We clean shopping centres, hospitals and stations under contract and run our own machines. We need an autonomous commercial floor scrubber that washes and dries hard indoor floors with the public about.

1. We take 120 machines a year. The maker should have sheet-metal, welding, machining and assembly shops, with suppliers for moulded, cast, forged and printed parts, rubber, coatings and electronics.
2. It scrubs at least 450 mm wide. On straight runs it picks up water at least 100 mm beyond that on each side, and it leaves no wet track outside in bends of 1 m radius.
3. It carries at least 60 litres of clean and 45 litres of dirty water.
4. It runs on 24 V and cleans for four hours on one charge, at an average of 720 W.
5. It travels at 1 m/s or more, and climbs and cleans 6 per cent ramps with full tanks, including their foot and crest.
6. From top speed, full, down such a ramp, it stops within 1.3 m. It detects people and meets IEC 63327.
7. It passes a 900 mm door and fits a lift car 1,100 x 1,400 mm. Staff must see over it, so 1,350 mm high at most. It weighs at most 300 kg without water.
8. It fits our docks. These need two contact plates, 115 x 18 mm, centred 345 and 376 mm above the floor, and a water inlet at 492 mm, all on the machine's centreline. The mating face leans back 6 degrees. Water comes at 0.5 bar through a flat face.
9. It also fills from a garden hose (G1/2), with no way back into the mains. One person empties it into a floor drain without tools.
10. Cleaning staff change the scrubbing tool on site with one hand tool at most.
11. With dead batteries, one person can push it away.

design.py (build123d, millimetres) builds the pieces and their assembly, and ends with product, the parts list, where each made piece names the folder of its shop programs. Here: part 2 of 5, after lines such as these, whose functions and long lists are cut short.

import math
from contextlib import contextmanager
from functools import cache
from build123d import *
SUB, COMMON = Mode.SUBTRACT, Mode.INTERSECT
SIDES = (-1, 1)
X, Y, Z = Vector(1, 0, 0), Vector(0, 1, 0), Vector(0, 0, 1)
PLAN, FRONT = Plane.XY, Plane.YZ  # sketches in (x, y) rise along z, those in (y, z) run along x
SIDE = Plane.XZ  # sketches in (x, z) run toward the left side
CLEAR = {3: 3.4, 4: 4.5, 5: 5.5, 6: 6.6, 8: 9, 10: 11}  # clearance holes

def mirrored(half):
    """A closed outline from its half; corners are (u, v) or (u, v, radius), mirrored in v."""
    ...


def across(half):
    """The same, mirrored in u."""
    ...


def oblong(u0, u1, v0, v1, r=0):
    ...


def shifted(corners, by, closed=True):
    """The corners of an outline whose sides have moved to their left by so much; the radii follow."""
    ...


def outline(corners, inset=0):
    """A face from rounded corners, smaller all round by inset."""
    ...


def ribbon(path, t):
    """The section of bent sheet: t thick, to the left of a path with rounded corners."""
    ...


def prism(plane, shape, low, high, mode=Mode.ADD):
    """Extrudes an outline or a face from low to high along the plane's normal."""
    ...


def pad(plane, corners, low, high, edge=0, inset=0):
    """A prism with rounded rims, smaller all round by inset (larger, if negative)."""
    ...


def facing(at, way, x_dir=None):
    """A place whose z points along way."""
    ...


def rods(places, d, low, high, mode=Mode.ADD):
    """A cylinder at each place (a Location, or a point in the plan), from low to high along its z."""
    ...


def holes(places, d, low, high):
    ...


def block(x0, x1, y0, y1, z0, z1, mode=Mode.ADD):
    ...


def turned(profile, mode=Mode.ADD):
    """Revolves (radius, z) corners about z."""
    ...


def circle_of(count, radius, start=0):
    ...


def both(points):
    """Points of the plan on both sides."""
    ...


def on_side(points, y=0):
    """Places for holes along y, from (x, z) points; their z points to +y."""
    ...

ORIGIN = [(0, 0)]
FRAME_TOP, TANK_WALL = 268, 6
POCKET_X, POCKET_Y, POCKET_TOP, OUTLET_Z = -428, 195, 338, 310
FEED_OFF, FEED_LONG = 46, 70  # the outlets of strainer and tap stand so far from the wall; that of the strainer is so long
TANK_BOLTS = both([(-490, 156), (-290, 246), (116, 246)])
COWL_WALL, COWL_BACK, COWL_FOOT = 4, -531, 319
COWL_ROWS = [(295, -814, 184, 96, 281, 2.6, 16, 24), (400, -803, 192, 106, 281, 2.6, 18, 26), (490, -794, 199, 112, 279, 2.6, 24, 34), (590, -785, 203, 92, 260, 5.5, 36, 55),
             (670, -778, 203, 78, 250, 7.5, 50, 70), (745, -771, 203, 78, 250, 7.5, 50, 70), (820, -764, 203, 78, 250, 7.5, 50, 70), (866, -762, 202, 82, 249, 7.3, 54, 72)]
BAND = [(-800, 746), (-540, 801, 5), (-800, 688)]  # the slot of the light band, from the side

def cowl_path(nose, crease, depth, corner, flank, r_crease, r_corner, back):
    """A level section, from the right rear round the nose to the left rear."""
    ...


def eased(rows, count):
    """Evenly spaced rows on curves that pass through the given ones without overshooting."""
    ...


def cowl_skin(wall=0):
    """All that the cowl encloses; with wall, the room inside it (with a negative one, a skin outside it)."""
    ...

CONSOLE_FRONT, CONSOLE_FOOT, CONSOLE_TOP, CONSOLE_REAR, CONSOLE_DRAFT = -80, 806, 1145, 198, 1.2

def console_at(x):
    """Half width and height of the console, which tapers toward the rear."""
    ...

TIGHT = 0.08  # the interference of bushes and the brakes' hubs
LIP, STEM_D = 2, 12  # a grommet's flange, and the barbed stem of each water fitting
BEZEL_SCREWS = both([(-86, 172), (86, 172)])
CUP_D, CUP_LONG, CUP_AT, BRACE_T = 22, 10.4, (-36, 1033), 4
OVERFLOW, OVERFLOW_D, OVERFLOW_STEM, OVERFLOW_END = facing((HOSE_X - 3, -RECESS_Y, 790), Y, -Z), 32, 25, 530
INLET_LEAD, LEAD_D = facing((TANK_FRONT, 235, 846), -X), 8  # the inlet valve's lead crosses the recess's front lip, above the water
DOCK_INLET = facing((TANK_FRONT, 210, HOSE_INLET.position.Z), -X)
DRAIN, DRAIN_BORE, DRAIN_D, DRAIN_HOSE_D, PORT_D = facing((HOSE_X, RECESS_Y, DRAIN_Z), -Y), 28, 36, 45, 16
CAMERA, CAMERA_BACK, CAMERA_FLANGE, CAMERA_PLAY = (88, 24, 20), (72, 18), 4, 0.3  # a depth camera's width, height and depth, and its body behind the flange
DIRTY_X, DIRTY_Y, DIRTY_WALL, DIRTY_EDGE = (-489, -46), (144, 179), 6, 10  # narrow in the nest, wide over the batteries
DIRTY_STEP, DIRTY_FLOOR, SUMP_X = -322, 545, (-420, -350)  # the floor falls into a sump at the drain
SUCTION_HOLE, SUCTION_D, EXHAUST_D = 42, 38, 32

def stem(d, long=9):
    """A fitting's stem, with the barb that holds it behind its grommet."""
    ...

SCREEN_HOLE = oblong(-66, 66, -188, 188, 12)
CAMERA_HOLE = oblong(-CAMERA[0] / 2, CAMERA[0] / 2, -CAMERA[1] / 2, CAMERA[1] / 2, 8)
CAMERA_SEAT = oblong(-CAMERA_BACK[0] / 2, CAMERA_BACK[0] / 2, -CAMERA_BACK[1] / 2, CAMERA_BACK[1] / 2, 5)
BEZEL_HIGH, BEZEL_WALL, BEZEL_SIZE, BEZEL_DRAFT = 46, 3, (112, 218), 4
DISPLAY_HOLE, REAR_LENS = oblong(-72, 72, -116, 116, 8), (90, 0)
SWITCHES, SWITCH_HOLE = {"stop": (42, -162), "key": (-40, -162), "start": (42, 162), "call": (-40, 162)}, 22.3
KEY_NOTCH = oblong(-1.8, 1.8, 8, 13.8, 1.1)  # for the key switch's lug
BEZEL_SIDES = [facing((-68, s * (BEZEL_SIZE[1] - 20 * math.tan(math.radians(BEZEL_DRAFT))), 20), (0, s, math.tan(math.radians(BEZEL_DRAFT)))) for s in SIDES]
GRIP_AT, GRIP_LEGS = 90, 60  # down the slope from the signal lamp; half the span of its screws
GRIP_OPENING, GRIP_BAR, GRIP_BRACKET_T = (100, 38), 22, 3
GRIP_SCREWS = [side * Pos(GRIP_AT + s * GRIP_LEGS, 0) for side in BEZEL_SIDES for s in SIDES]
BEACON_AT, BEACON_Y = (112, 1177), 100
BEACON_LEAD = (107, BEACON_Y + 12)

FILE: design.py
def make_cup_plug():
    r = CUP_D / 2 - 2
    with BuildPart() as plug:
        turned([(r - 1.2, CUP_LONG - 1), (r - 0.2, CUP_LONG - 1), (r + 0.15, CUP_LONG - 0.4), (r + 0.15, CUP_LONG + 2), (r + 1, CUP_LONG + 2), (r + 0.6, CUP_LONG + 3), (0, CUP_LONG + 3.4), (0, CUP_LONG + 2), (r - 1.2, CUP_LONG + 2)])
    return plug.part


def make_screw_cup():
    with BuildPart() as cup:
        r = CUP_D / 2
        turned([(CLEAR[6] / 2, 0), (r - 0.5, 0), (r, 0.5), (r, CUP_LONG), (r + 3, CUP_LONG), (r + 3, CUP_LONG + 1.5), (r + 2.5, CUP_LONG + 2), (r - 2, CUP_LONG + 2), (r - 2, 4), (CLEAR[6] / 2, 4)])
    return cup.part


@cache
def bezel_skin(wall=0):
    lean = math.tan(math.radians(BEZEL_DRAFT))
    plan = oblong(-BEZEL_SIZE[0], BEZEL_SIZE[0], -BEZEL_SIZE[1], BEZEL_SIZE[1], 24)
    with BuildPart() as tray:
        loft([PLAN.offset(z) * outline(plan, wall + z * lean) for z in (-12, BEZEL_HIGH - wall)])
        fillet(tray.edges().group_by(Axis.Z)[-1], 10 - wall)
    return tray.part


def make_screen_bezel():
    with BuildPart() as bezel:
        add(bezel_skin())
        add(bezel_skin(BEZEL_WALL), mode=SUB)
        block(-200, 200, -300, 300, -20, 0.4, SUB)  # it stands on its spacers
        prism(PLAN, DISPLAY_HOLE, 30, 50, SUB)
        holes(SWITCHES.values(), SWITCH_HOLE, 30, 50)
        prism(PLAN.offset(30).shift_origin((*SWITCHES["key"], 30)), KEY_NOTCH, 0, 20, SUB)
        holes(BEZEL_SCREWS, CLEAR[6], 30, 50)
        holes([REAR_LENS], 12, 30, 50)
        holes(BEZEL_SIDES, SWITCH_HOLE, -6, 2)
        holes(GRIP_SCREWS, CLEAR[5], -6, 2)
    return bezel.part


def make_touch_screen():
    with BuildPart() as screen:
        prism(PLAN, outline(DISPLAY_HOLE, 0.5), -26, 0)
        prism(PLAN, outline(DISPLAY_HOLE, -6), -BEZEL_WALL - 2, -BEZEL_WALL)
    return screen.part


def make_grip():  # a hand passes the opening, and the console is bevelled to leave the fingers 27 behind the bar
    half, out = GRIP_OPENING[0] / 2, GRIP_OPENING[1] + GRIP_BAR
    with BuildPart() as grip:
        prism(PLAN, [(-half - 22, -20), (half + 22, -20), (half + 18, out, 28), (-half - 18, out, 28)], -12, 12)
        prism(PLAN, oblong(-half, half, -40, GRIP_OPENING[1], 10), -12, 12, SUB)
        fillet([e for e in grip.edges().filter_by(Plane.XY) if e.center().Y > -19], 8)
        block(-80, 80, -40, 0.2, -20, 20, SUB)
        holes([facing((s * GRIP_LEGS, 0, 0), Y) for s in SIDES], 3.8, 0, 19)
    return grip.part


def make_right_grip_bracket():  # it takes the grip's load past the bezel's wall; the bezel's screws clamp it down to the console's frame
    t, lean, wall = GRIP_BRACKET_T, math.tan(math.radians(BEZEL_DRAFT)), BEZEL_SIZE[1] - BEZEL_WALL - 0.05
    with BuildPart() as bracket:
        prism(FRONT, ribbon([(BEZEL_SCREWS[1][1] - 22, 0), (wall, 0, BEND[t] + t), (wall - 33 * lean, 33)], t), -44, 88)
        for s in SIDES:
            prism(PLAN, oblong(s * 70, s * 100, BEZEL_SCREWS[1][1] - 22, wall - 12, 4), 0, t)
        prism(PLAN, oblong(-72, 0, SCREEN_HOLE[2][1], wall - 12), 0, t)
        prism(PLAN, oblong(-70, 70, 100, SCREEN_HOLE[2][1] + 2, 6), 0, t, SUB)
        holes(BEZEL_SCREWS, CLEAR[6], 0, t)
        holes(GRIP_SCREWS[2:], CLEAR[5], -8, 0)
    return bracket.part


def make_left_grip_bracket():
    with BuildPart() as bracket:
        add(make_right_grip_bracket().mirror(SIDE))
    return bracket.part


def panel_device(profile, deep):
    """A 22 mm device: what stands in front of the panel, and its threaded barrel behind."""
    with BuildPart() as device:
        turned([(0, -deep), (11, -deep), (11, 0), *profile])
    return device.part


def make_push_button():
    return panel_device([(15, 0), (15, 5, 2), (0, 6)], 36)


def make_signal_lamp():
    return panel_device([(11, 0.8), (18, 0.8), (18, 20, 7), (0, 20)], 16)


def make_panel_nut():
    with BuildPart() as nut:
        turned(oblong(11, 14.5, -5, 0))
    return nut.part


def make_small_camera():
    with BuildPart() as camera:
        turned([(0, -16), (5.9, -16), (5.9, 0), (9, 0), (8, 2), (4, 2), (4, 1), (0, 1)])
    return camera.part


def make_beacon_ear():
    with BuildPart() as ear:
        foot = [(x, console_at(x)[1] + 0.1) for x in (78, 113)]
        add(pad(SIDE, [foot[0], foot[1], (130, 1162, 6), (132, 1199, 6), (98, 1199, 14), (84, 1170, 20)], -12, 12))
        holes(on_side([BEACON_AT]), 12.2, -12, 12)
        holes([(BEACON_LEAD[0], 0)], 6, CONSOLE_TOP - 2, BEACON_AT[1])
    return ear.part


def make_beacon():
    with BuildPart() as lamp:
        rods(ORIGIN, 26, 0.2 - BEACON_Y, BEACON_Y - 0.2)
        rods(ORIGIN, 12, -BEACON_Y - 7, BEACON_Y + 7)
    return lamp.part


# ---------------------------------------------------------------- the cowl and its fittings
CORNER_LAMP = [(197, 333, 6.5), (232, 333, 6.5), (232, 435, 6.5), (203, 421, 6.5)]  # from the front, right side
DOCK_HOLE = across([(67, 331, 10), (77, 514, 10)])
EYE_HOLES = [oblong(-48, 48, 818, 858, 7), oblong(-48, 48, 958, 998, 7)]  # behind the hoods
BEZEL_FACE = Plane((-750, 0, 900), Y, (Rot(0, 15, 0) * Pos(X)).position)  # the camera bezel is trimmed square to this
BEZEL_OUTLINE, BEZEL_OFF = across([(60, -100, 14), (111, -6, 20), (111, 300)]), 0.25
BEZEL_WINDOWS = {"floor camera": oblong(-48, 48, -84, -44, 7), "speaker": oblong(-84, 84, -6, 3, 4.4), "colour camera": oblong(-92, 92, 8, 36, 10), "upper camera": oblong(-48, 48, 59, 103, 7)}
HOOD_PROFILE = [(-720, 938, 8), (-754, 946, 8), (-742, 993, 40), (-709, 1026, 120), (-652, 1065, 200), (-586, 1091, 8), (-572, 1060, 8), (-572, 1000, 8)]
HOOD, HOOD_HALF = Pos(-660, 0, 1030) * Rot(0, -36, 0), 86
SOCKET_AT, SOCKET_HOLE = (-610, 622), oblong(-26, 26, -44, 44, 10)
LENS_BACK = -742
DOCK = facing((-797.5, 0, 420), (-1, 0, 0.103), -Y)  # x runs to the left, y up
STRIP_Y, STRIP, STRIP_SCREW, FILL_Y = (-75, -44), (115, 18, 4), 36, 72
STUD_D, STUD_LONG = 12, 14  # the post that takes each strip's current through the panel
FISHEYE = facing((-688, 0, 1067), (-0.52, 0, 0.85), Y)
EYES = [facing((-741, 0, 981), (-0.97, 0, 0.25), Y), facing((-776, 0, 833), (-0.8, 0, -0.6), Y)]
COLOUR_EYE = facing((-744, 0, 923), Rot(0, -80, 0).z_axis.direction)


def cowl_at(z):
    """The cowl's level section at that height."""
    return min(eased(COWL_ROWS, 572), key=lambda row: abs(row[0] - z))[1:]


def cowl_half(x, z):
    nose, _, depth, corner, flank, *_ = cowl_at(z)
    return corner + (x - nose - depth) * math.tan(math.radians(flank))


def on_flank(x, z, s=1, span=10):
    """A place on the cowl's side; it faces outward, and its x runs to the rear."""
    rear = Vector(20, s * (cowl_half(x + 10, z) - cowl_half(x - 10, z)), 0)
    low, high = (Vector(x, s * cowl_half(x, z + dz), z + dz) for dz in (-span, span))
    return facing((low + high) / 2, (high - low).cross(rear) * s, rear)


SOCKET = on_flank(*SOCKET_AT, span=50) * Pos(0, 0, 0.3)


def make_cowl():
    with BuildPart() as cowl:
        add(cowl_skin())
        block(-900, COWL_BACK, -400, 400, COWL_FOOT, 1200, COMMON)
        add(cowl_skin(COWL_WALL), mode=SUB)
        prism(SIDE, BAND, -300, 300, SUB)
        for hole in (DOCK_HOLE, *EYE_HOLES, CORNER_LAMP, [(-u, v, r) for u, v, r in CORNER_LAMP]):
            prism(FRONT, hole, -850, -690, SUB)
        prism(Plane(SOCKET), SOCKET_HOLE, -14, 2, SUB)
        holes([FISHEYE], 12, -50, 0)
        holes([COLOUR_EYE], 12, -20, 2)
    return cowl.part


BAND_Z, BAND_HIGH, BAND_T = 745, (-58, 58), 3
BAND_BACK, WING_HIGH, WING_LONG = 192, 80, 80  # its wings rise with the slot, and end 10 behind the slot's tips
BAND_PLACE = Pos(cowl_at(BAND_Z)[0], 0, BAND_Z) * Rot(0, 5.33, 0)


def band_path(inset, back):
    nose, *row = cowl_at(BAND_Z)
    return shifted(cowl_path(0, *row, back), inset, closed=False)


def make_light_band():
    with BuildPart() as band:
        path = band_path(COWL_WALL + 0.4, BAND_BACK)
        prism(Plane(on_wall(path, 0, 0, 0)), [(0, -BAND_HIGH[1]), (0, -WING_HIGH), (WING_LONG, -BAND_HIGH[1])], 0, BAND_T)
        mirror(about=SIDE)
        prism(PLAN, ribbon(path, BAND_T), *BAND_HIGH)
    return band.part


RIB_PLACE = Pos(BAND[0][0], 0, 705) * Rot(0, -20, 0)  # it parts the band's two stripes


def make_band_rib():
    with BuildPart() as room:
        prism(PLAN, ribbon(band_path(0.3, 128), COWL_WALL), *BAND_HIGH)
    plan = (RIB_PLACE.inverse() * BAND_PLACE * room.part & Rectangle(900, 900)).faces()[0]
    with BuildPart() as rib:
        extrude(plan, amount=3, dir=Z)
    return rib.part


SLOT_MOUTH = Vector(BAND[0][0], 0, (BAND[0][1] + BAND[2][1]) / 2)
SLOT_WAY = (Vector(BAND[1][0], 0, BAND[1][1]) - SLOT_MOUTH).normalized()
LED_BACK = 180


def make_band_leds():  # it follows the middle of the slot from tip to tip
    with BuildPart() as strip:
        prism(PLAN, ribbon(band_path(COWL_WALL + 0.4 + BAND_T, LED_BACK), 2), BAND_HIGH[0], WING_HIGH)
        prism(Plane(BAND_PLACE.inverse() * facing(SLOT_MOUTH, SLOT_WAY.cross(Y), SLOT_WAY)), oblong(0, 300, -300, 300), -6, 6, COMMON)
    return strip.part


def make_right_lens():
    with BuildPart() as lens:
        prism(FRONT, outline(CORNER_LAMP, 0.1), -820, LENS_BACK)
        add(cowl_skin(-0.5), mode=COMMON)
    return lens.part


def make_left_lens():
    with BuildPart() as lens:
        add(make_right_lens().mirror(SIDE))
    return lens.part


def make_lamp_module():
    with BuildPart() as module:
        block(0, 4, -9, 9, -38, 38)
    return module.part


def make_camera_bezel():
    with BuildPart() as bezel:
        add(cowl_skin(-BEZEL_OFF - BEZEL_WALL))
        prism(BEZEL_FACE, BEZEL_OUTLINE, -50, 300, COMMON)
        block(COWL_BACK - 10, 0, -200, 200, 700, 1200, SUB)
        add(cowl_skin(-BEZEL_OFF), mode=SUB)
        for window in BEZEL_WINDOWS.values():
            prism(BEZEL_FACE, window, -50, 50, SUB)
        holes([FISHEYE], 12, -50, 0)
    return bezel.part


def on_bezel():
    """What the hoods are seated on."""
    return cowl_skin(-BEZEL_OFF - BEZEL_WALL - 0.15)


def camera_pocket(eye):
    """The camera's flange seats on the shoulder, which sets its depth and aim."""
    prism(Plane(eye), outline(CAMERA_HOLE, -CAMERA_PLAY), -CAMERA_FLANGE, 12, SUB)
    prism(Plane(eye), outline(CAMERA_SEAT, -CAMERA_PLAY), -CAMERA[2] - 12, 0, SUB)


def make_camera_hood():
    with BuildPart() as hood:
        add(pad(SIDE, HOOD_PROFILE, -HOOD_HALF, HOOD_HALF, 7))
        add(pad(SIDE, HOOD_PROFILE, 9 - HOOD_HALF, HOOD_HALF - 9, 7, 3), mode=SUB)  # its rim is a land of 12 for the glue
        block(HOOD_PROFILE[-1][0] - 24, -560, -HOOD_HALF, HOOD_HALF, 1000, 1100)
        prism(Plane(EYES[0]), oblong(-77, 77, -22, 22, 11), -5, 12)
        prism(Plane(EYES[0]), outline(CAMERA_HOLE, -3), -14, 0)
        rods([FISHEYE], 52, -36, 0)
        add(pad(SIDE, HOOD_PROFILE, -HOOD_HALF, HOOD_HALF, 7), mode=COMMON)
        add(on_bezel(), mode=SUB)
        loft([Plane(EYES[0]) * outline(CAMERA_HOLE, -2), Plane(EYES[0]).offset(5) * outline(oblong(-76, 76, -21, 21, 9))], mode=SUB)
        camera_pocket(EYES[0])
        holes([FISHEYE], 44.2, -27, 0)
        holes([FISHEYE], 52.2, -20.2, 0)
        holes([FISHEYE], 12, -40, 0)
    with BuildPart() as flat:
        add(HOOD.inverse() * hood.part)
    return flat.part


def make_turret():
    def horn(wall):
        foot, top = mirrored([(-646, 42, 10), (-496, 54, 10)]), mirrored([(-654, 20, 8), (-614, 24, 8)])
        loft([PLAN.offset(1055 - wall) * outline(foot, 2 * wall), PLAN.offset(1123 - wall) * outline(top, wall)], mode=SUB if wall else Mode.ADD)
    with BuildPart() as turret:
        horn(0)
        tail = turret.part.split(FRONT.offset(-598))  # solid where it runs out
        horn(3)
        add(tail)
        add(pad(SIDE, HOOD_PROFILE, -HOOD_HALF, HOOD_HALF, 7, -0.1), mode=SUB)
        add(on_bezel(), mode=SUB)
        block(COWL_BACK - 12, -480, -60, 60, 1000, 1200, SUB)
    return turret.part


def make_floor_camera_hood():
    with BuildPart() as hood:
        loft([FRONT.offset(-756) * outline(across([(52, 808, 6), (86, 890, 6)])), FRONT.offset(-791) * outline(across([(56, 848, 2), (60, 855, 2)]))])
        add(on_bezel(), mode=SUB)
        block(-767, -759, -41, 41, 819, 834)  # a sill in the bezel's window, which carries the camera's lower edge
        camera_pocket(EYES[1])
    return hood.part


def make_depth_camera():
    with BuildPart() as camera:
        prism(PLAN, CAMERA_HOLE, -CAMERA_FLANGE, 0)
        prism(PLAN, CAMERA_SEAT, -CAMERA[2], -CAMERA_FLANGE)
        holes([(-26, 0), (0, 0), (26, 0)], 9, -0.6, 0)
    return camera.part


def make_wide_camera():
    with BuildPart() as camera:
        turned([(0, -27), (22, -27), (22, -20), (26, -20), (26, 0, 2), (19, 0), (0, 3)])
    return camera.part


def make_dock_panel():
    with BuildPart() as flange:  # it is bonded to the cowl's inside, and rests on the tower base
        prism(FRONT, outline(DOCK_HOLE, -10), -830, -760)
        add(cowl_skin(COWL_WALL + 0.1), mode=COMMON)
        prism(FRONT, outline(DOCK_HOLE, 0.5), -830, -760)
        prism(Plane(DOCK), oblong(-100, 100, -120, 120), -16, -2.5, COMMON)
        prism(FRONT, outline(DOCK_HOLE, 4), -830, -760, SUB)
        block(-830, -760, -100, 100, 300, BASE_TOP + 0.2, SUB)
    with BuildPart() as panel:
        prism(FRONT, outline(DOCK_HOLE, 0.5), -830, -770)
        prism(Plane(DOCK), oblong(-100, 100, -120, 120), -8, 0, COMMON)
        add(flange.part)
        for y in STRIP_Y:
            prism(Plane(DOCK), oblong(-STRIP[0] / 2 - 0.3, STRIP[0] / 2 + 0.3, y - STRIP[1] / 2 - 0.3, y + STRIP[1] / 2 + 0.3, 4), -2, 1, SUB)
            holes([DOCK * Pos(s * STRIP_SCREW, y) for s in SIDES], CLEAR[4], -9, 0)
            holes([DOCK * Pos(0, y)], STUD_D + 1, -17, 0)
        prism(Plane(DOCK), oblong(-50.2, 50.2, FILL_Y - 13.2, FILL_Y + 13.2, 13), -17, 1, SUB)
    return panel.part


def make_charging_post():  # the lug is screwed to it, so that no plastic lies in the joint
    return ring(6, STUD_D, 0, STUD_LONG)


def make_charging_strip():
    with BuildPart() as strip:
        prism(PLAN, oblong(-STRIP[0] / 2, STRIP[0] / 2, -STRIP[1] / 2, STRIP[1] / 2, 4), 0, STRIP[2])
        holes([(s * STRIP_SCREW, 0) for s in SIDES], 4, 0, STRIP[2])
    return strip.part


def make_fill_port():  # the dock's flat face shuts its mouth and feeds it at 0.5 bar (110 N, against the brakes' 610); the cross keeps litter out
    with BuildPart() as port:
        prism(PLAN, oblong(-50, 50, -13, 13, 12.9), -16, 0)
        prism(PLAN, oblong(-53, 53, -16, 16, 15.9), 0, 2)
        loft([PLAN.offset(2) * outline(oblong(-49, 49, -12, 12, 11)), PLAN.offset(-12) * outline(oblong(-16, 16, -7, 7, 6))], mode=SUB)
        block(-50, 50, -1.2, 1.2, -4, 1)
        block(-1.2, 1.2, -13, 13, -4, 1)
        turned([(0, -44), (4.6, -44), (5.6, -38), (5, -38), (5, -20), (8, -20), (8, -16), (0, -16)])
        holes(ORIGIN, 7.5, -44, -11)
    return port.part


def make_fill_seal():  # it is stretched over the port's flange and bonded; the dock's face presses its lip
    with BuildPart() as seal:
        prism(PLAN, oblong(-56, 56, -19, 19, 18.9), 0, 4)
        prism(PLAN, oblong(-52.5, 52.5, -15.5, 15.5, 15.4), 0, 2, SUB)
        prism(PLAN, oblong(-52, 52, -15, 15, 14.9), 2, 4, SUB)
    return seal.part


def make_charge_socket():
    with BuildPart() as socket:
        prism(PLAN, SOCKET_HOLE, -20, 0)
        add(pad(PLAN, oblong(-32, 32, -50, 50, 14), 0, 5, 1.5))
        prism(FRONT, across([(44, -12), (44.7, -5.4), (44, -5.4)]), -12, 12)  # barbs of its two spring legs
    return socket.part


def make_cowl_block():
    with BuildPart() as lug:
        block(-20, 20, -12, 12, 0, 20)
        holes(ORIGIN, 6, 0, 20)
    return lug.part

# ---------------------------------------------------------------- frame but for the aprons
PLATE = 6
UNDER = FRAME_TOP - PLATE
BEND = {2: 2, 3: 3, 4: 4, 6: 8, 8: 10}  # inside radius by thickness
RAIL, RAIL_WALL, RAIL_Y, RAIL_X = 40, 3, 210, (-700, 136)
APRON = [(-523, 262), (-425, 262, 10), (-372, 282, 10), (-200, 282, 13), (-174, 288, 10), (146, 288, 10), (204, 200)]  # its inside, in plan
APRON_HEM = [(-540, 213), (-309, 213, 60), (-201, 178), (-152, 154, 20), (-96, 154, 6), (-68, 207, 10), (116, 207), (129, 192, 2), (138, 207), (260, 207)]
APRON_TOP, SONAR, SONAR_Z = 266, oblong(-21, 21, -11, 11, 10.5), 236
POSTS, POST_Z = both([(-686, 243), (-622, 250)]), (291, 320)
LIDAR_X = -688
LIDAR_SCREWS = both([(LIDAR_X, 37)])
LOOM_HOLES, LOOM_D = both([(-604, 44)]), 44
BATTERY, BATTERY_X, BATTERY_Y, BATTERY_PLAY, TIE_X = (407, 174, 233), -100, 94, 3, (-255, -110)
TIE_LONG, TIE_TOP = 265, 517
HOSE_HOLE, HOSE_D, EXHAUST_HOLE, WELL_DRAIN = (133, -70), 50, (134, 62), (134, -140)
ISOLATOR, ISOLATOR_D, ISOLATOR_SCREWS = facing((135, 140, UNDER), -Z), 44, [(0, -32), (0, 32)]  # its handle is reached under the rear apron
FEED_HOLE, TAP_HOLE = both([(POCKET_X, POCKET_Y + FEED_OFF)])
PUMP, VALVE, FEED_DROP = facing((-715, -125, UNDER), -Z, Y), facing((-510, -109, UNDER), -Z), 50
PUMP_SCREWS, VALVE_SCREWS = both([(-38, 28), (38, 28)]), [(0, -28), (0, 28)]
CASTER_X, BRACKET_T = -698, 8
WHEEL_R, WHEEL_Y, LEG_Y, AXLE_FLATS, CLAMP_SCREWS = 98, 222, 135, 16, both([(-19, 17), (19, 17)])
FOOT_Z, FOOT_T, CLAMP_HIGH, CLAMP_GAP = WHEEL_R + AXLE_FLATS / 2, 8, 25, 0.3
LEG = (60, 4)  # square tube and its wall
HANGER_Y, HANGER_T = 74, 8
LINK_X, LINK_Z, LIFT = (-80, -300), (150, 210), 55  # the links stand level at half the lift
ARM_PIVOT = (-50, 154)
LUG_HIGH, LUG_Y, PIN_D, ACTUATOR_LONG, ROD_EYE = 34, 10.5, 8, 165, 109
DECK_X, DECK_Z, DECK_R, DECK_PIN_X = -335, (127, 132), 260, -495
FLOAT_HIGH, FLOAT_SLOT = 46, 34  # the rod runs on 15 in the slot, so the lowered deck can sink by 15 and rise by 19
GANTRY_TOP = DECK_Z[1] + FLOAT_HIGH + ACTUATOR_LONG + LUG_HIGH


def at_plan(place, points):
    return [tuple((place * Pos(*p)).position)[:2] for p in points]


def driver_ways(low, high):
    """Notches through which the cowl's screws go straight up on their driver."""
    for x, y, _ in (place.position for place in COWL_BLOCKS):
        prism(PLAN, oblong(x - 7, x + 7, y - math.copysign(7, y), y * 1.1, 6), low, high, SUB)


def make_frame_plate():
    half = [(-803, 0), (-787, 180, 10), (-715, 274, 10), (-530, 274), (-530, APRON[0][1]), *APRON[1:]]
    with BuildPart() as plate:
        prism(PLAN, mirrored(half), UNDER, FRAME_TOP)
        prism(PLAN, oblong(-526, -338, -64, 64, 12), UNDER, FRAME_TOP, SUB)  # brush motor and deck actuator
        driver_ways(UNDER, FRAME_TOP)
        tapped = LIDAR_SCREWS + at_plan(PUMP, PUMP_SCREWS) + at_plan(VALVE, VALVE_SCREWS) + at_plan(ISOLATOR, ISOLATOR_SCREWS)
        for points, d in ((POSTS + TANK_BOLTS, CLEAR[8]), (LOOM_HOLES + [EXHAUST_HOLE], LOOM_D), ([HOSE_HOLE], HOSE_D), ([WELL_DRAIN, FEED_HOLE, TAP_HOLE], 22),
                          (at_plan(ISOLATOR, ORIGIN), ISOLATOR_D + 1), ([(x, 0) for x in TIE_X], 8), (tapped, 4)):
            holes(points, d, UNDER, FRAME_TOP)
    return plate.part


def square_tube(w, h, wall, long):
    with BuildPart() as tube:
        prism(PLAN, oblong(-w / 2, w / 2, -h / 2, h / 2, 2 * wall), 0, long)
        prism(PLAN, outline(oblong(-w / 2, w / 2, -h / 2, h / 2, 2 * wall), wall), 0, long, SUB)
    return tube.part


def make_rail():
    return square_tube(RAIL, RAIL, RAIL_WALL, RAIL_X[1] - RAIL_X[0])


def make_cross_tube():
    return square_tube(RAIL, RAIL, RAIL_WALL, 2 * RAIL_Y - RAIL)


def make_wheel_leg():
    return square_tube(LEG[0], *LEG, UNDER - FOOT_Z - FOOT_T)


def make_leg_foot():
    with BuildPart() as foot:
        prism(PLAN, oblong(-38, 38, -34, 34, 4), 0, FOOT_T)
        holes(CLAMP_SCREWS, 8, 0, FOOT_T)
        holes(ORIGIN, 10, 0, FOOT_T)  # vent and drain
    return foot.part


def make_hanger():
    with BuildPart() as hanger:
        prism(PLAN, [(-96, 135, 12), (-36, 135, 12), (-20, UNDER), (-100, UNDER)], 0, HANGER_T)
        holes([(LINK_X[0], z) for z in LINK_Z], 8, 0, HANGER_T)
        holes([ARM_PIVOT], 12, 0, HANGER_T)
    return hanger.part


def channel(half, floor, rim, t):
    """The section of a U whose inside is 2 x half wide; floor is its outside."""
    way = 1 if rim > floor else -1
    return ribbon([(way * u, v, *r) for u, v, *r in ((-half - t, rim), (-half - t, floor, BEND[t] + t), (half + t, floor, BEND[t] + t), (half + t, rim))], t)


def make_caster_bracket():
    with BuildPart() as bracket:
        prism(FRONT, channel(68, CASTER_H, UNDER, BRACKET_T), -54, 54)
        holes(CASTER_HOLES, 8, CASTER_H, CASTER_H + BRACKET_T)
    return bracket.part


def make_gantry():
    with BuildPart() as gantry:
        prism(FRONT, channel(70, GANTRY_TOP + PLATE, FRAME_TOP, PLATE), -22, 22)
        holes(on_side([(0, GANTRY_TOP - LUG_HIGH)]), 20, -80, 80)  # way for the pin
    return gantry.part


def actuator_lug(drop=0, trail=0, high=LUG_HIGH):
    """The pin's hole, or a slot that runs on from it, down or to the rear."""
    with BuildPart() as lug:
        prism(PLAN, [(-18, 0), (18 + trail, 0), (12 + trail, high + 12, 11), (-12, high + 12, 11)], 0, PLATE)
        with BuildSketch():
            with Locations((trail / 2, high - drop / 2)):
                SlotCenterToCenter(drop + trail, PIN_D + 0.3, rotation=90 if drop else 0) if drop + trail else Circle(PIN_D / 2 + 0.15)
        extrude(amount=PLATE, mode=SUB)
    return lug.part


def make_actuator_lug():
    return actuator_lug()


def make_float_lug():  # its slot lets the deck ride on the floor under its own weight
    return actuator_lug(drop=FLOAT_SLOT, high=FLOAT_HIGH)


def make_arm_lug():  # the same for the squeegee
    return actuator_lug(trail=12)


def on_wall(path, k, share, z):
    """A place on side k of a path in plan; it faces to the path's left."""
    a, b = Vector(*path[k][:2], z), Vector(*path[k + 1][:2], z)
    return facing(a + (b - a) * share, Z.cross(b - a), (b - a).normalized())


def flipped(place):
    """The mirror image of an upright place, on the other side."""
    p, n = place.position, place.z_axis.direction
    return facing((p.X, -p.Y, p.Z), (n.X, -n.Y, 0), Z.cross(Vector(n.X, -n.Y, 0)))


APRON_SONARS = [on_wall(APRON, k, (x - APRON[k][0]) / (APRON[k + 1][0] - APRON[k][0]), SONAR_Z) * Pos(0, 0, 3) for k, x in ((2, -288), (4, -3), (4, 69), (5, 178))]
BUFFERS = [facing((APRON[-1][0] + 3, s * 172, SONAR_Z + 2), X) for s in SIDES]
REAR_SONARS = [facing((APRON[-1][0] + 3, s * 116, SONAR_Z), X) for s in SIDES]


def make_right_apron():
    with BuildPart() as apron:
        prism(PLAN, ribbon(APRON, 3), 140, APRON_TOP)
        prism(SIDE, [*APRON_HEM, (260, 300), (-540, 300)], -300, 300, COMMON)
        for place in APRON_SONARS:
            prism(Plane(place), SONAR, -4, 1, SUB)
    return apron.part


def make_left_apron():
    with BuildPart() as apron:
        add(make_right_apron().mirror(SIDE))
    return apron.part


def make_rear_apron():
    x, y = APRON[-1]
    with BuildPart() as apron:
        block(x, x + 3, -y, y, APRON_HEM[-1][1], APRON_TOP)
        prism(FRONT, across([(88, 195), (56, 240, 30)]), x, x + 3, SUB)  # room for the suction hose
        holes(BUFFERS, CLEAR[6], -3, 0)
        for place in REAR_SONARS:
            prism(Plane(place), SONAR, -4, 1, SUB)
    return apron.part


def make_buffer():
    with BuildPart() as buffer:
        turned([(0, -12), (3, -12), (3, 0), (18, 0), (15, 14, 5), (0, 14)])
    return buffer.part


def make_sonar():
    with BuildPart() as sonar:
        prism(PLAN, outline(SONAR, 0.5), -20, 0)
        prism(PLAN, outline(SONAR, -0.4), -3.2, 0)  # the rubber sleeve is squeezed in its hole
        prism(PLAN, outline(SONAR, -1), -5, -3.2)  # and its lip holds behind the sheet
        add(pad(PLAN, oblong(-23, 23, -13, 13, 12.5), 0, 1.6, 0.6))
        holes(ORIGIN, 15, 1.2, 2)
    return sonar.part


# ---------------------------------------------------------------- skirt and bumper
def nose_path(half, r):
    """From the left rear round the nose to the right rear, so that its left is the outside."""
    return [*((u, -v, *k) for u, v, *k in half[:-1]), (*half[-1], r), *half[-2::-1]]


SKIRT_T, SKIRT_Z = 2, (72, POST_Z[0])

SKIRT = nose_path([(-527, 280), (-719, 280, 10), (-795, 185, 18), (-813, 0)], 600)  # its inside
SKIRT_HEM = [(-527, 300), (-527, 213), (-541, 213), (-567, 184, 20), (-611, SKIRT_Z[0]), (-611, 40), (-900, 40), (-900, 300)]
SKIRT_SONARS = [on_wall(SKIRT, k, share, z) * Pos(0, 0, SKIRT_T) for k, share, z in ((0, 0.47, SONAR_Z), (1, 0.3, SONAR_Z), (1, 0.52, 163), (2, 0.48, SONAR_Z))]
SKIRT_SONARS += [flipped(place) for place in SKIRT_SONARS]
BUMPER = nose_path([(-607, 298), (-736, 298, 24), (-817, 190, 30), (-833, 0)], 600)  # the plate's edge
BUMPER_Z, RIM_T, STRIP_T, STRIP_Z = (52, SKIRT_Z[0]), 4, 10, 59.5
STRIP_LEAD = on_wall(BUMPER, 0, 0.3, STRIP_Z)
BUMPER_SCREWS = [on_wall(BUMPER, 2, 0.4, STRIP_Z), facing((-830.9, 0, STRIP_Z), -X), on_wall(BUMPER, 3, 0.6, STRIP_Z)]


def make_skirt():
    with BuildPart() as skirt:
        prism(PLAN, ribbon(SKIRT, SKIRT_T), *SKIRT_Z)
        prism(SIDE, SKIRT_HEM, -300, 300, COMMON)
        for place in SKIRT_SONARS:
            prism(Plane(place), SONAR, -3, 1, SUB)
    return skirt.part


def make_skirt_top():
    with BuildPart() as top:
        prism(PLAN, SKIRT, POST_Z[0] - 3, POST_Z[0])
        prism(PLAN, oblong(LIDAR_X - 32, LIDAR_X + 32, -46, 46, 6), 280, 300, SUB)
        holes(POSTS, CLEAR[8], 280, 300)
        driver_ways(280, 300)
        holes(LOOM_HOLES, LOOM_D, 280, 300)
    return top.part


def make_bumper_plate():
    with BuildPart() as plate:
        prism(PLAN, BUMPER, BUMPER_Z[1] - PLATE, BUMPER_Z[1])
        prism(PLAN, mirrored([(-500, 262), (-710, 262, 20), (-780, 172, 20), (-794, 0, 300)]), *BUMPER_Z, SUB)
    return plate.part


def make_bumper_rim():
    with BuildPart() as rim:
        prism(PLAN, ribbon(BUMPER, RIM_T), *BUMPER_Z)
        holes(BUMPER_SCREWS, 4, -1, RIM_T + 1)
        holes([STRIP_LEAD], 6, -1, RIM_T + 1)
    return rim.part


def make_contact_strip():
    with BuildPart() as strip:
        prism(PLAN, ribbon(shifted(BUMPER, RIM_T, closed=False), STRIP_T), BUMPER_Z[0] - 1, BUMPER_Z[1] + 2)
        fillet([e for e in strip.edges().filter_by(Plane.XY) if e.length > STRIP_T + 1 and outline(shifted(BUMPER, RIM_T + 5, closed=False)).distance_to((e.center().X, e.center().Y, 0)) > 1], 5)
        holes(BUMPER_SCREWS, CLEAR[4], 0, 20)
        holes(BUMPER_SCREWS, 8, RIM_T + 4, 20)
    return strip.part


def make_bumper_end():  # it shuts the end of the contact strip
    with BuildPart() as end:
        add(pad(PLAN, oblong(0.1, 22, -(RIM_T + STRIP_T) / 2, (RIM_T + STRIP_T) / 2, 3), BUMPER_Z[0] - 1, 88, 1.5))
    return end.part


def sleeve(outside, bore, long, edge=0.5):
    with BuildPart() as part:
        r = outside / 2
        turned([(bore / 2, 0), (r - edge, 0), (r, edge), (r, long - edge), (r - edge, long), (bore / 2, long)])
    return part.part


def make_skirt_spacer():
    return sleeve(20, CLEAR[8], POST_Z[0] - 3 - FRAME_TOP)


def make_corner_post():
    return sleeve(56, CLEAR[8], POST_Z[1] - POST_Z[0])


def make_rear_post():
    return sleeve(20, CLEAR[8], POST_Z[1] - POST_Z[0])


def make_bezel_spacer():
    return ring(CLEAR[6], 18, GRIP_BRACKET_T, BEZEL_HIGH - BEZEL_WALL)


def make_lidar():  # it looks out through the slot between skirt and cowl
    with BuildPart() as lidar:
        prism(PLAN, oblong(-30, 30, -30, 30, 6), 0, 25)
        turned([(0, 25), (28, 25), (25, 49, 3), (0, 49)])
        prism(PLAN, oblong(-12, 12, -44, 44, 6), 0, 4)
        holes([(0, y) for _, y in LIDAR_SCREWS], CLEAR[4], 0, 4)
    return lidar.part


# ---------------------------------------------------------------- tower and electrics
BASE_T, BULKHEAD_X, BULKHEAD_T = 8, -540, 3
BASE_TOP = POST_Z[1] + BASE_T
BULKHEAD_SCREWS, BULKHEAD_HOLE, TRUNK_D, DOCK_HOSE_HOLE = [(-566, y) for y in (-218, 0, 218)], (0, 400), 64, 30
# The bulkhead shuts the cowl's whole back, and a sponge seal round its edge bears on the cowl's inside
COWL_BORE = across([(285.5, BASE_TOP), (282, 485, 900), (268.5, 612, 600), (265, 845, 400), (253.5, 945, 300), (252, 1010, 30), (209, 1067.5, 14), (0, 1086.5, 900)])
EDGE_GAP, EDGE_SEAL, EDGE_GRIP = 9, 12, 4  # from the bulkhead's edge to the cowl; the seal's free height; how far it reaches over the edge
FOOT_HALF, FOOT_DEEP = 240, 42
EAR_Z, EAR_OFF, EAR_DEEP, STUD_HOLE, COWL_SCREW_X = 812, 6, 26, 14, -566
FILL_VALVE = facing((-688, 130, BASE_TOP), Z, Y)
COWL_BLOCKS = [Location((COWL_SCREW_X, s * (cowl_half(COWL_SCREW_X, BASE_TOP + 10) - COWL_WALL - 12.25), BASE_TOP), (0, 0, s * cowl_at(BASE_TOP + 10)[4])) for s in SIDES]
EAR_X = BULKHEAD_X - EAR_OFF
EAR_BLOCKS = [facing((EAR_X, s * (cowl_half(EAR_X, EAR_Z) - COWL_WALL - EAR_DEEP - 0.3), EAR_Z), -X, s * Z) * Rot(0, 0, -s * 0.75) for s in SIDES]  # they lean with the flank
STUD_SEATS = [place * Pos(0, 0, -EAR_OFF) for place in EAR_BLOCKS]
# name: centre y and z; width, height and depth; sockets in a row, and rows
UNITS = {"Traction driver": (-135, 440, 150, 110, 42, 7, 1), "Brush and fan driver": (135, 440, 150, 110, 46, 6, 1), "Contactor": (-180, 570, 66, 70, 62, 4, 1), "Fuse block": (-75, 570, 120, 80, 40, 7, 2),
         "Safety relay": (37, 570, 90, 90, 85, 5, 3), "Converter": (150, 570, 120, 70, 36, 3, 1), "Computer": (-115, 725, 170, 130, 56, 10, 1), "Speaker": (0, 835, 70, 36, 30, 1, 1)}
SOCKET_ROW = 18
BOARD, BOARD_AT, BOARD_T, STANDOFF = (140, 120), (115, 725), 1.6, 12
BOARD_HOLES = both([(5 - BOARD[0] / 2, BOARD[1] / 2 - 5), (BOARD[0] / 2 - 5, BOARD[1] / 2 - 5)])
BOARD_PLUGS = {name: (s * (BOARD[0] / 2 - 7), v) for s, plugs in zip(SIDES, (
    {"supply": -42, "deck actuator": -26, "squeegee actuator": -10, "pump": 5, "valve": 17, "lamps": 29, "dock": 42},
    {"CAN": -44, "left sonars": -30, "right sonars": -15, "levels": 1, "safety": 16, "converter": 28, "key": 41})) for name, v in plugs.items()} | {"stop": (-44, -53), "console": (-40, 53)}
COVER_SCREWS = [(0, s * (BOARD[1] / 2 + 22)) for s in SIDES]


def on_bulkhead(y, z):
    return facing((BULKHEAD_X, y, z), -X, -Y)


def unit_screws(name):
    return [(0, s * (UNITS[name][3] / 2 + 7)) for s in SIDES]


def make_ear_block():
    with BuildPart() as lug:
        prism(FRONT, [(-12, 0), (EAR_DEEP, 0), (EAR_DEEP - 20 * math.tan(math.radians(cowl_at(EAR_Z)[4])), 20), (-12, 20)], -20, 20)
        holes(ORIGIN, 6, 0, 20)
    return lug.part


def make_tower_base():
    with BuildPart() as base:
        prism(PLAN, outline(cowl_path(*cowl_at(BASE_TOP), COWL_BACK + 6), COWL_WALL + 2), POST_Z[1], BASE_TOP)
        holes(POSTS, 8, POST_Z[1], BASE_TOP)
        holes(BULKHEAD_SCREWS, 6, POST_Z[1], BASE_TOP)
        holes(COWL_BLOCKS, CLEAR[6], -BASE_T, 0)
        holes(LOOM_HOLES, LOOM_D, POST_Z[1], BASE_TOP)
        holes(at_plan(FILL_VALVE, VALVE_SCREWS), 4, POST_Z[1], BASE_TOP)
    return base.part


def make_bulkhead():
    t, back, r = BULKHEAD_T, BULKHEAD_X + BULKHEAD_T, 2 * BULKHEAD_T
    with BuildPart() as wall:
        prism(FRONT, outline(COWL_BORE, EDGE_GAP), BULKHEAD_X, back)
        prism(SIDE, ribbon([(back - FOOT_DEEP, BASE_TOP), (back, BASE_TOP, r), (back, BASE_TOP + 20)], t), -FOOT_HALF, FOOT_HALF)
        holes([on_bulkhead(INLET_LEAD.position.Y, INLET_LEAD.position.Z)], LEAD_D, -t, 0)
        holes([on_bulkhead(*BULKHEAD_HOLE)], TRUNK_D, -t, 0)
        holes([on_bulkhead(DOCK_INLET.position.Y, DOCK_INLET.position.Z)], DOCK_HOSE_HOLE, -t, 0)
        holes(BULKHEAD_SCREWS, CLEAR[6], BASE_TOP, BASE_TOP + t)
        holes(STUD_SEATS, STUD_HOLE, -t, 0)
        holes([on_bulkhead(*UNITS[name][:2]) * Pos(*p) for name in UNITS for p in unit_screws(name)] + [on_bulkhead(*BOARD_AT) * Pos(*p) for p in COVER_SCREWS], 4, -t, 0)
        holes([on_bulkhead(*BOARD_AT) * Pos(*p) for p in BOARD_HOLES], 4.2, -t, 0)
    return wall.part


def make_bulkhead_rib():
    front, foot = BULKHEAD_X + BULKHEAD_T - FOOT_DEEP, BASE_TOP + BULKHEAD_T
    with BuildPart() as rib:
        prism(PLAN, [(BULKHEAD_X, foot + 6), (BULKHEAD_X - 6, foot), (front, foot), (front, foot + 70, 20), (BULKHEAD_X - 16, EAR_Z - 32, 6), (BULKHEAD_X, EAR_Z - 32)], 0, BULKHEAD_T)
    return rib.part


def make_cowl_seal():  # edge trim with a sponge bulb, which the cowl squeezes from 12 to 9
    front, back = BULKHEAD_X - 5.5, BULKHEAD_X + BULKHEAD_T + 5.5
    with BuildPart() as seal:
        prism(FRONT, outline(COWL_BORE, EDGE_GAP - EDGE_SEAL + 1), front, back)
        prism(FRONT, outline(COWL_BORE, EDGE_GAP - EDGE_SEAL), BULKHEAD_X, BULKHEAD_X + BULKHEAD_T)
        prism(FRONT, outline(COWL_BORE, EDGE_GAP), BULKHEAD_X, BULKHEAD_X + BULKHEAD_T, SUB)
        prism(FRONT, outline(COWL_BORE, EDGE_GAP + EDGE_GRIP), front, back, SUB)
        block(front, back, -300, 300, 0, BASE_TOP + EDGE_GAP + EDGE_GRIP + 1, SUB)
    return seal.part


def make_unit(name):
    """A bought box on a flange, with cooling fins if it is wide, and a socket for each cable."""
    w, h, deep, sockets, rows = UNITS[name][2:]
    with BuildPart() as unit:
        prism(PLAN, oblong(-w / 2, w / 2, -h / 2 - 13, h / 2 + 13, 4), 0, 3)
        prism(PLAN, oblong(-w / 2, w / 2, -h / 2, h / 2, 3), 3, deep)
        if w > 100:
            with Locations((0, 1 + rows * SOCKET_ROW / 2, deep)), GridLocations(10, 1, int(w / 10) - 1, 1):
                Box(6, h - 12 - rows * SOCKET_ROW, 20, mode=SUB)
        with Locations((0, 10 - h / 2 + (rows - 1) * SOCKET_ROW / 2, deep)), GridLocations(w / sockets, SOCKET_ROW, sockets, rows):
            Box(12, 12, 12, mode=SUB)
        holes(unit_screws(name), CLEAR[4], 0, 3)
    return unit.part


def make_controller_board():
    with BuildPart() as board:
        block(-BOARD[0] / 2, BOARD[0] / 2, -BOARD[1] / 2, BOARD[1] / 2, 0, BOARD_T)
        holes(BOARD_HOLES, 3.2, 0, BOARD_T)
    return board.part


def make_board_cover():
    y, high, t = BOARD[1] / 2 + 8, 42, 2
    with BuildPart() as cover:
        prism(FRONT, ribbon([(-y - 24, 0), (-y, 0, 2 * t), (-y, high, t), (y, high, t), (y, 0, 2 * t), (y + 24, 0)], t), -BOARD[0] / 2 - 2, BOARD[0] / 2 + 2)
        holes(COVER_SCREWS, CLEAR[4], 0, t)
    return cover.part


TRAY_T, PAD_T, TANK_STOP_T, BAR = 2, 2.5, 3, (40, 40, 2, 240)
BATTERY_TOP, TERMINALS = FRAME_TOP + TRAY_T + BATTERY[2], both([(BATTERY[0] / 2 - 30, 55)])
BAR_Z = DIRTY_FLOOR - BAR[1]  # the nuts draw the bars down so far that the pads are squeezed


def make_battery():
    long, wide, high = BATTERY
    with BuildPart() as battery:
        add(pad(PLAN, oblong(-long / 2, long / 2, -wide / 2, wide / 2, 6), 0, high, 3))
        rods(TERMINALS, 22, high, high + 12)
        holes(TERMINALS, 8, high - 2, high + 12)
        for s in SIDES:  # sunk handles, for a hoist's hooks
            prism(PLAN, oblong(s * 85 - 30, s * 85 + 30, -50, 50, 8), high - 26, high, SUB)
        rods(on_side([(s * 85, high - 6) for s in SIDES]), 10, -52, 52)
    return battery.part


def make_terminal_fuse():
    with BuildPart() as fuse:
        turned([(0, -12), (4, -12), (4, 0), (13, 0), (13, 20, 2), (0, 20)])
    return fuse.part


def make_isolator_body():
    with BuildPart() as body:
        prism(PLAN, oblong(-24, 24, -39, 39, 12), 0, 4)
        rods(ORIGIN, ISOLATOR_D, -46, 0)
        rods(ORIGIN, 30, 4, 14)
        rods([(0, s * 12) for s in SIDES], 10, -62, -46)
        holes(ORIGIN, 16.2, 2, 14)
        holes(ISOLATOR_SCREWS, CLEAR[4], 0, 4)
    return body.part


def make_isolator_handle():
    with BuildPart() as handle:
        rods(ORIGIN, 16, 2, 18)
        add(pad(SIDE, oblong(-24, 24, 15, 34, 6), -4, 4, 2))
    return handle.part


def make_battery_tray():
    long, wide = BATTERY[0] / 2 + BATTERY_PLAY, BATTERY_Y + BATTERY[1] / 2 + BATTERY_PLAY
    with BuildPart() as tray:
        prism(SIDE, channel(long, 0, 24, TRAY_T), 8 - wide, wide - 8)
        prism(FRONT, channel(wide, 0, 24, TRAY_T), 8 - long, long - 8)
        holes([(x - BATTERY_X, 0) for x in TIE_X], CLEAR[8], 0, TRAY_T)
    return tray.part


def make_battery_pad():
    with BuildPart() as strip:
        block(-BAR[0] / 2, BAR[0] / 2, -BAR[3] / 2, BAR[3] / 2, 0, PAD_T)
        holes(ORIGIN, CLEAR[8], 0, PAD_T)
    return strip.part


def make_battery_bar():  # both also carry the recovery tank
    with BuildPart() as bar:
        add(square_tube(*BAR))
        holes([facing((0, 0, BAR[3] / 2), Y)], CLEAR[8], -BAR[1], 0)
        holes([facing((0, 0, BAR[3] / 2), Y)], 24, 0, BAR[1])
    return bar.part


def make_tank_stop():  # the nest holds the recovery tank in front and at the sides, and this behind; its flare guides the tank in
    x, z, t = DIRTY_X[1] + 1, DIRTY_FLOOR - 12, TANK_STOP_T
    with BuildPart() as stop:
        prism(SIDE, ribbon([(TIE_X[1] + BAR[0] / 2, z), (x, z, BEND[t]), (x, z + 45, BEND[t] + t), (x + 9, z + 70)], -t), -40, 40)
    return stop.part


def make_pump():
    with BuildPart() as pump:
        prism(PLAN, oblong(-45, 45, -35, 35, 6), 0, 4)
        block(-22, 22, -22, 22, 4, FEED_DROP - 14)
        along = facing((0, 0, FEED_DROP), Y)
        rods([along], 54, -45, 45)
        prism(SIDE, oblong(-30, 30, FEED_DROP - 29, FEED_DROP + 29, 10), -85, -45)
        rods([facing((0, 85, FEED_DROP), Y) * Pos(s * 16, 0) for s in SIDES], 10, 0, 16)
        holes(PUMP_SCREWS, CLEAR[4], 0, 4)
    return pump.part


def make_water_valve():
    with BuildPart() as valve:
        prism(PLAN, oblong(-14, 14, -35, 35, 4), 0, 4)
        rods(ORIGIN, 28, 4, FEED_DROP - 13)
        block(-15, 15, -16, 16, FEED_DROP - 13, FEED_DROP + 12)
        rods([facing((0, 0, FEED_DROP), X)], 10, -32, 32)
        holes([facing((0, 0, FEED_DROP), X)], 7, -32, 32)
        holes(VALVE_SCREWS, CLEAR[4], 0, 4)
    return valve.part


# name: hole, bore and wall. What passes a tank's grommet is 0.6 thicker than its bore, so that the rubber is squeezed by 12 to 20 %
GROMMETS = {"Port grommet": (PORT_D, STEM_D - 0.6, TANK_WALL), "Suction grommet": (SUCTION_HOLE, SUCTION_D - 0.6, DIRTY_WALL),
            "Frame grommet": (LOOM_D, LOOM_D - 5, PLATE), "Hose grommet": (HOSE_D, HOSE_D - 5, PLATE), "Tower grommet": (LOOM_D, LOOM_D - 5, BASE_T),
            "Trunk grommet": (TRUNK_D, TRUNK_D - 5, BULKHEAD_T), "Dock grommet": (DOCK_HOSE_HOLE, 24, BULKHEAD_T), "Stud grommet": (STUD_HOLE, 7.5, BULKHEAD_T),
            "Overflow grommet": (OVERFLOW_D, OVERFLOW_STEM - 0.6, TANK_WALL), "Lead grommet": (LEAD_D, 3.2, TANK_WALL), "Bulkhead grommet": (LEAD_D, 3.2, BULKHEAD_T)}


def make_grommet(name):
    hole, bore, wall = GROMMETS[name]
    r = hole / 2
    with BuildPart() as grommet:
        turned([(bore / 2, -wall - 2.5), (r - 0.5, -wall - 2.5), (r + min(1.5, r / 8), -wall), (r + 0.2, -wall), (r + 0.2, 0), (r + 3, 0), (r + 3, LIP), (bore / 2, LIP)])
    return grommet.part


def make_ball_stud():
    with BuildPart() as stud:
        turned([(0, -12), (3, -12), (3, 0), (6.5, 0), (6.5, EAR_OFF - LIP), (4, EAR_OFF - LIP), (4, 12.5), (5.2, 14, 1), (3, 19, 2), (0, 19)])
    return stud.part


def make_hose_barb():
    with BuildPart() as barb:
        stem(STEM_D)
        turned([(0, LIP), (11, LIP), (11, 6), (5, 6), (5, 20), (5.6, 20), (4.6, 26), (0, 26)])
        holes(ORIGIN, 7.5, -13, 26)
    return barb.part


# ---------------------------------------------------------------- hub motors: z runs outward from the tyre's inner face
RIM_R, CAN_R, SHELL_END, COVER_RIM, COVER_FACE, AXLE_D, AXLE_END = 88, 75, 54, 58.5, 60, 20, -122
FLAT_END, LEAD_Z, BRAKE_R, RING_SEAT = -26.3, 14, 62, 2.1  # the O-rings, of 1.5 cord, are squeezed by 18 % in corners of this size
BEARING_D, BEARING_W, BEARING_Z, SEAL = 42, 12, (-6, 42), (35, 7)
SEAT_R = BEARING_D / 2 - 0.01  # N7
SHIM, END_PLAY = 0.5, 0.05  # between the collar and the outboard inner ring: the shim is chosen to leave the wheel 0.1 of end play at most, against the brake's air gap of 0.3
RIM_SCREWS, CAP_SCREWS, BOSS_R = circle_of(8, 81), circle_of(3, 15, 90), 26


def make_axle():
    r, seat, collar, top = AXLE_D / 2, 12.5, BEARING_Z[1] - SHIM - END_PLAY, BEARING_Z[1] + BEARING_W
    with BuildPart() as axle:
        turned([(4, AXLE_END), (r - 1, AXLE_END), (r, AXLE_END + 1), (r, BEARING_Z[0] + BEARING_W), (seat, BEARING_Z[0] + BEARING_W), (seat, collar - 0.3), (seat - 0.3, collar),
                (r, collar), (r, top - 0.5), (r - 0.5, top), (4, top)])
        for s in SIDES:
            block(-r, r, s * AXLE_FLATS / 2, s * r * 2, AXLE_END, FLAT_END, SUB)
        holes([facing((0, 0, LEAD_Z), Y)], 6, 0, 20)  # the stator's leads, potted in the bore
    return axle.part


def make_wheel_shell():
    with BuildPart() as shell:
        turned([(SEAL[0] / 2, -15.5), (SEAL[0] / 2 + 0.5, -16), (BOSS_R - 0.5, -16), (BOSS_R, -15.5), (BOSS_R, 0), (RIM_R - 1, 0), (RIM_R, 1), (RIM_R, SHELL_END), (CAN_R + RING_SEAT, SHELL_END), (CAN_R, SHELL_END - RING_SEAT),
                (CAN_R, 6), (SEAT_R + 0.5, 6), (SEAT_R, 5.5), (SEAT_R, BEARING_Z[0]), (SEAL[0] / 2, BEARING_Z[0])])
        holes(RIM_SCREWS, 4, SHELL_END - 16, SHELL_END)
    return shell.part


def make_wheel_cover():
    z, spigot = BEARING_Z[1], CAN_R - 0.02
    with BuildPart() as cover:
        turned([(SEAT_R, z + 0.5), (SEAT_R + 0.5, z), (BOSS_R + 2, z), (BOSS_R + 2, 49), (spigot - 0.5, 49), (spigot, 49.5), (spigot, SHELL_END), (RIM_R - 0.3, SHELL_END), (RIM_R - 0.3, 57.5), (RIM_R - 1.3, COVER_RIM),
                (72, COVER_RIM), (66, COVER_FACE), (10.5 + RING_SEAT, COVER_FACE), (10.5, COVER_FACE - RING_SEAT), (10.5, 55), (18, 55), (18, z + BEARING_W), (SEAT_R, z + BEARING_W)])
        holes(RIM_SCREWS, CLEAR[4], SHELL_END, COVER_FACE)
        holes(CAP_SCREWS, 3, SHELL_END, COVER_FACE)
    return cover.part


def make_wheel_cap():
    with BuildPart() as cap:
        turned([(0, 60), (3.05, 60), (3.05, 57.5), (10.2, 57.5), (10.45, 57.75), (10.45, COVER_FACE), (27, COVER_FACE), (27, 62), (26, 63), (0, 63)])
        holes(CAP_SCREWS, CLEAR[3], COVER_FACE, 63)
    return cap.part


def ring(bore, outside, low, high):
    with BuildPart() as part:
        turned(oblong(bore / 2, outside / 2, low, high))
    return part.part


def make_tyre():
    with BuildPart() as tyre:
        turned([(RIM_R + 0.03, 0), (WHEEL_R, 0, 6), (WHEEL_R, 59, 6), (RIM_R + 0.03, 59)])
    return tyre.part


def make_stator():  # 0.04 tight on the axle's knurl
    with BuildPart() as stator:
        turned([(12.48, 20), (34, 20), (40, 10), (63, 10), (63, 14), (67, 14), (67, 44), (63, 44), (63, 48), (40, 48), (34, 40), (12.48, 40)])
        with Locations((0, 0, 29)), PolarLocations(57, 27):
            Box(24, 2.5, 40, mode=SUB)
    return stator.part


def make_magnet_ring():
    return ring(135, 2 * CAN_R - 0.06, 14, 44)


def make_inner_ring():
    return ring(AXLE_D, 27, 0, BEARING_W)


def make_outer_ring():
    return ring(27.1, BEARING_D, 0, BEARING_W)


def make_shaft_seal():  # as it is when free
    r, (outside, wide) = AXLE_D / 2, SEAL
    with BuildPart() as seal:
        turned([(r + 0.5, 0), (outside / 2 + 0.12, 0), (outside / 2 + 0.12, wide), (r + 5.5, wide), (r + 5.5, 2), (r + 2.5, 2), (r + 2.5, wide - 1), (r + 0.3, wide - 1), (r - 0.5, wide - 2)])
    return seal.part


def make_o_ring(bore, cord):
    with BuildPart() as seal:
        Torus((bore + cord) / 2, cord / 2)
    return seal.part


def make_encoder():
    return ring(4, 18, 54, 56.5)


def make_brake_body():  # its bore has the axle's two flats, and its cover shuts the disc in, with a lip on the hub
    with BuildPart() as brake:
        turned([(0, -52), (BRAKE_R, -52, 2), (BRAKE_R, -17, 2), (31.1, -17), (31.1, -20.5), (BRAKE_R - 2.5, -20.5), (BRAKE_R - 2.5, FLAT_END), (0, FLAT_END)])
        block(BRAKE_R - 5, BRAKE_R + 28, -5, 5, -42, -38)  # hand release: it latches open, so that one person can push the machine
        block(BRAKE_R - 5, BRAKE_R + 16, -8, 8, -52, -44)  # the switch that it opens, which bars driving
        rods([(BRAKE_R + 10, 0)], 3, -44, -42)
        with BuildSketch(PLAN.offset(FLAT_END)):
            Circle(AXLE_D / 2 - 0.02)
            Rectangle(AXLE_D, AXLE_FLATS + 0.1, mode=COMMON)
        extrude(amount=-30, mode=SUB)
    return brake.part


def make_brake_disc():  # its hub is pressed on the knurl of the shell's boss
    with BuildPart() as disc:
        turned([(14, -26), (BRAKE_R - 4, -26), (BRAKE_R - 4, -22), (31, -22), (31, -4), (BOSS_R - TIGHT / 2, -4), (BOSS_R - TIGHT / 2, -16), (14, -16)])
    return disc.part


def make_axle_clamp():
    with BuildPart() as clamp:
        block(-30, 30, -30, 30, -CLAMP_HIGH, 0)
        block(-AXLE_D / 2 - 0.05, AXLE_D / 2 + 0.05, -30, 30, CLAMP_GAP - AXLE_FLATS, 0, SUB)
        holes(CLAMP_SCREWS, CLEAR[8], -CLAMP_HIGH, 0)
    return clamp.part


# ---------------------------------------------------------------- brush deck: x and y are taken from the brush's axis
DECK = Pos(DECK_X, 0, 0)
MOTOR_SCREWS, MOTOR_PILOT, NOZZLE_AT = both([(30, 40), (-85, 40)]), 52, (-35, -82)
DECK_ROLLERS, BOSS_HIGH, BLADE_ARM_X, BLADE_Y = both([(-20, 275)]), 12, (-157, 90), 299
SHROUD_R, SHROUD_Z, BRUSH_D, ROLLER_LONG = 255, 84, 483, 24.6
HUB_Z, HUB_PILOT, DRIVE_R, SHAFT_D, SHAFT_KEY, SHAFT_KEY_Z = (96, 108, 120), 60, 47, 20, (6, 18), 99
DRIVE_PINS, MAGNETS = circle_of(3, DRIVE_R), circle_of(3, DRIVE_R, 40) + circle_of(3, DRIVE_R, 80)
BLADE_X, BLADE_SCREWS, TAB_Z, HOLDER_T = (-228, 235), [(-205 + 104 * k, 100) for k in range(5)], 155, 4
NOSE_SCREWS, KEYHOLE_Z = [(-219, 97), (-219, 113)], 137
BRISTLE_SCREWS = [facing((x, y, 96), (x, y, 0)) for x, y in (circle_of(12, SHROUD_R + 2)[k] for k in (5, 6, 7))]
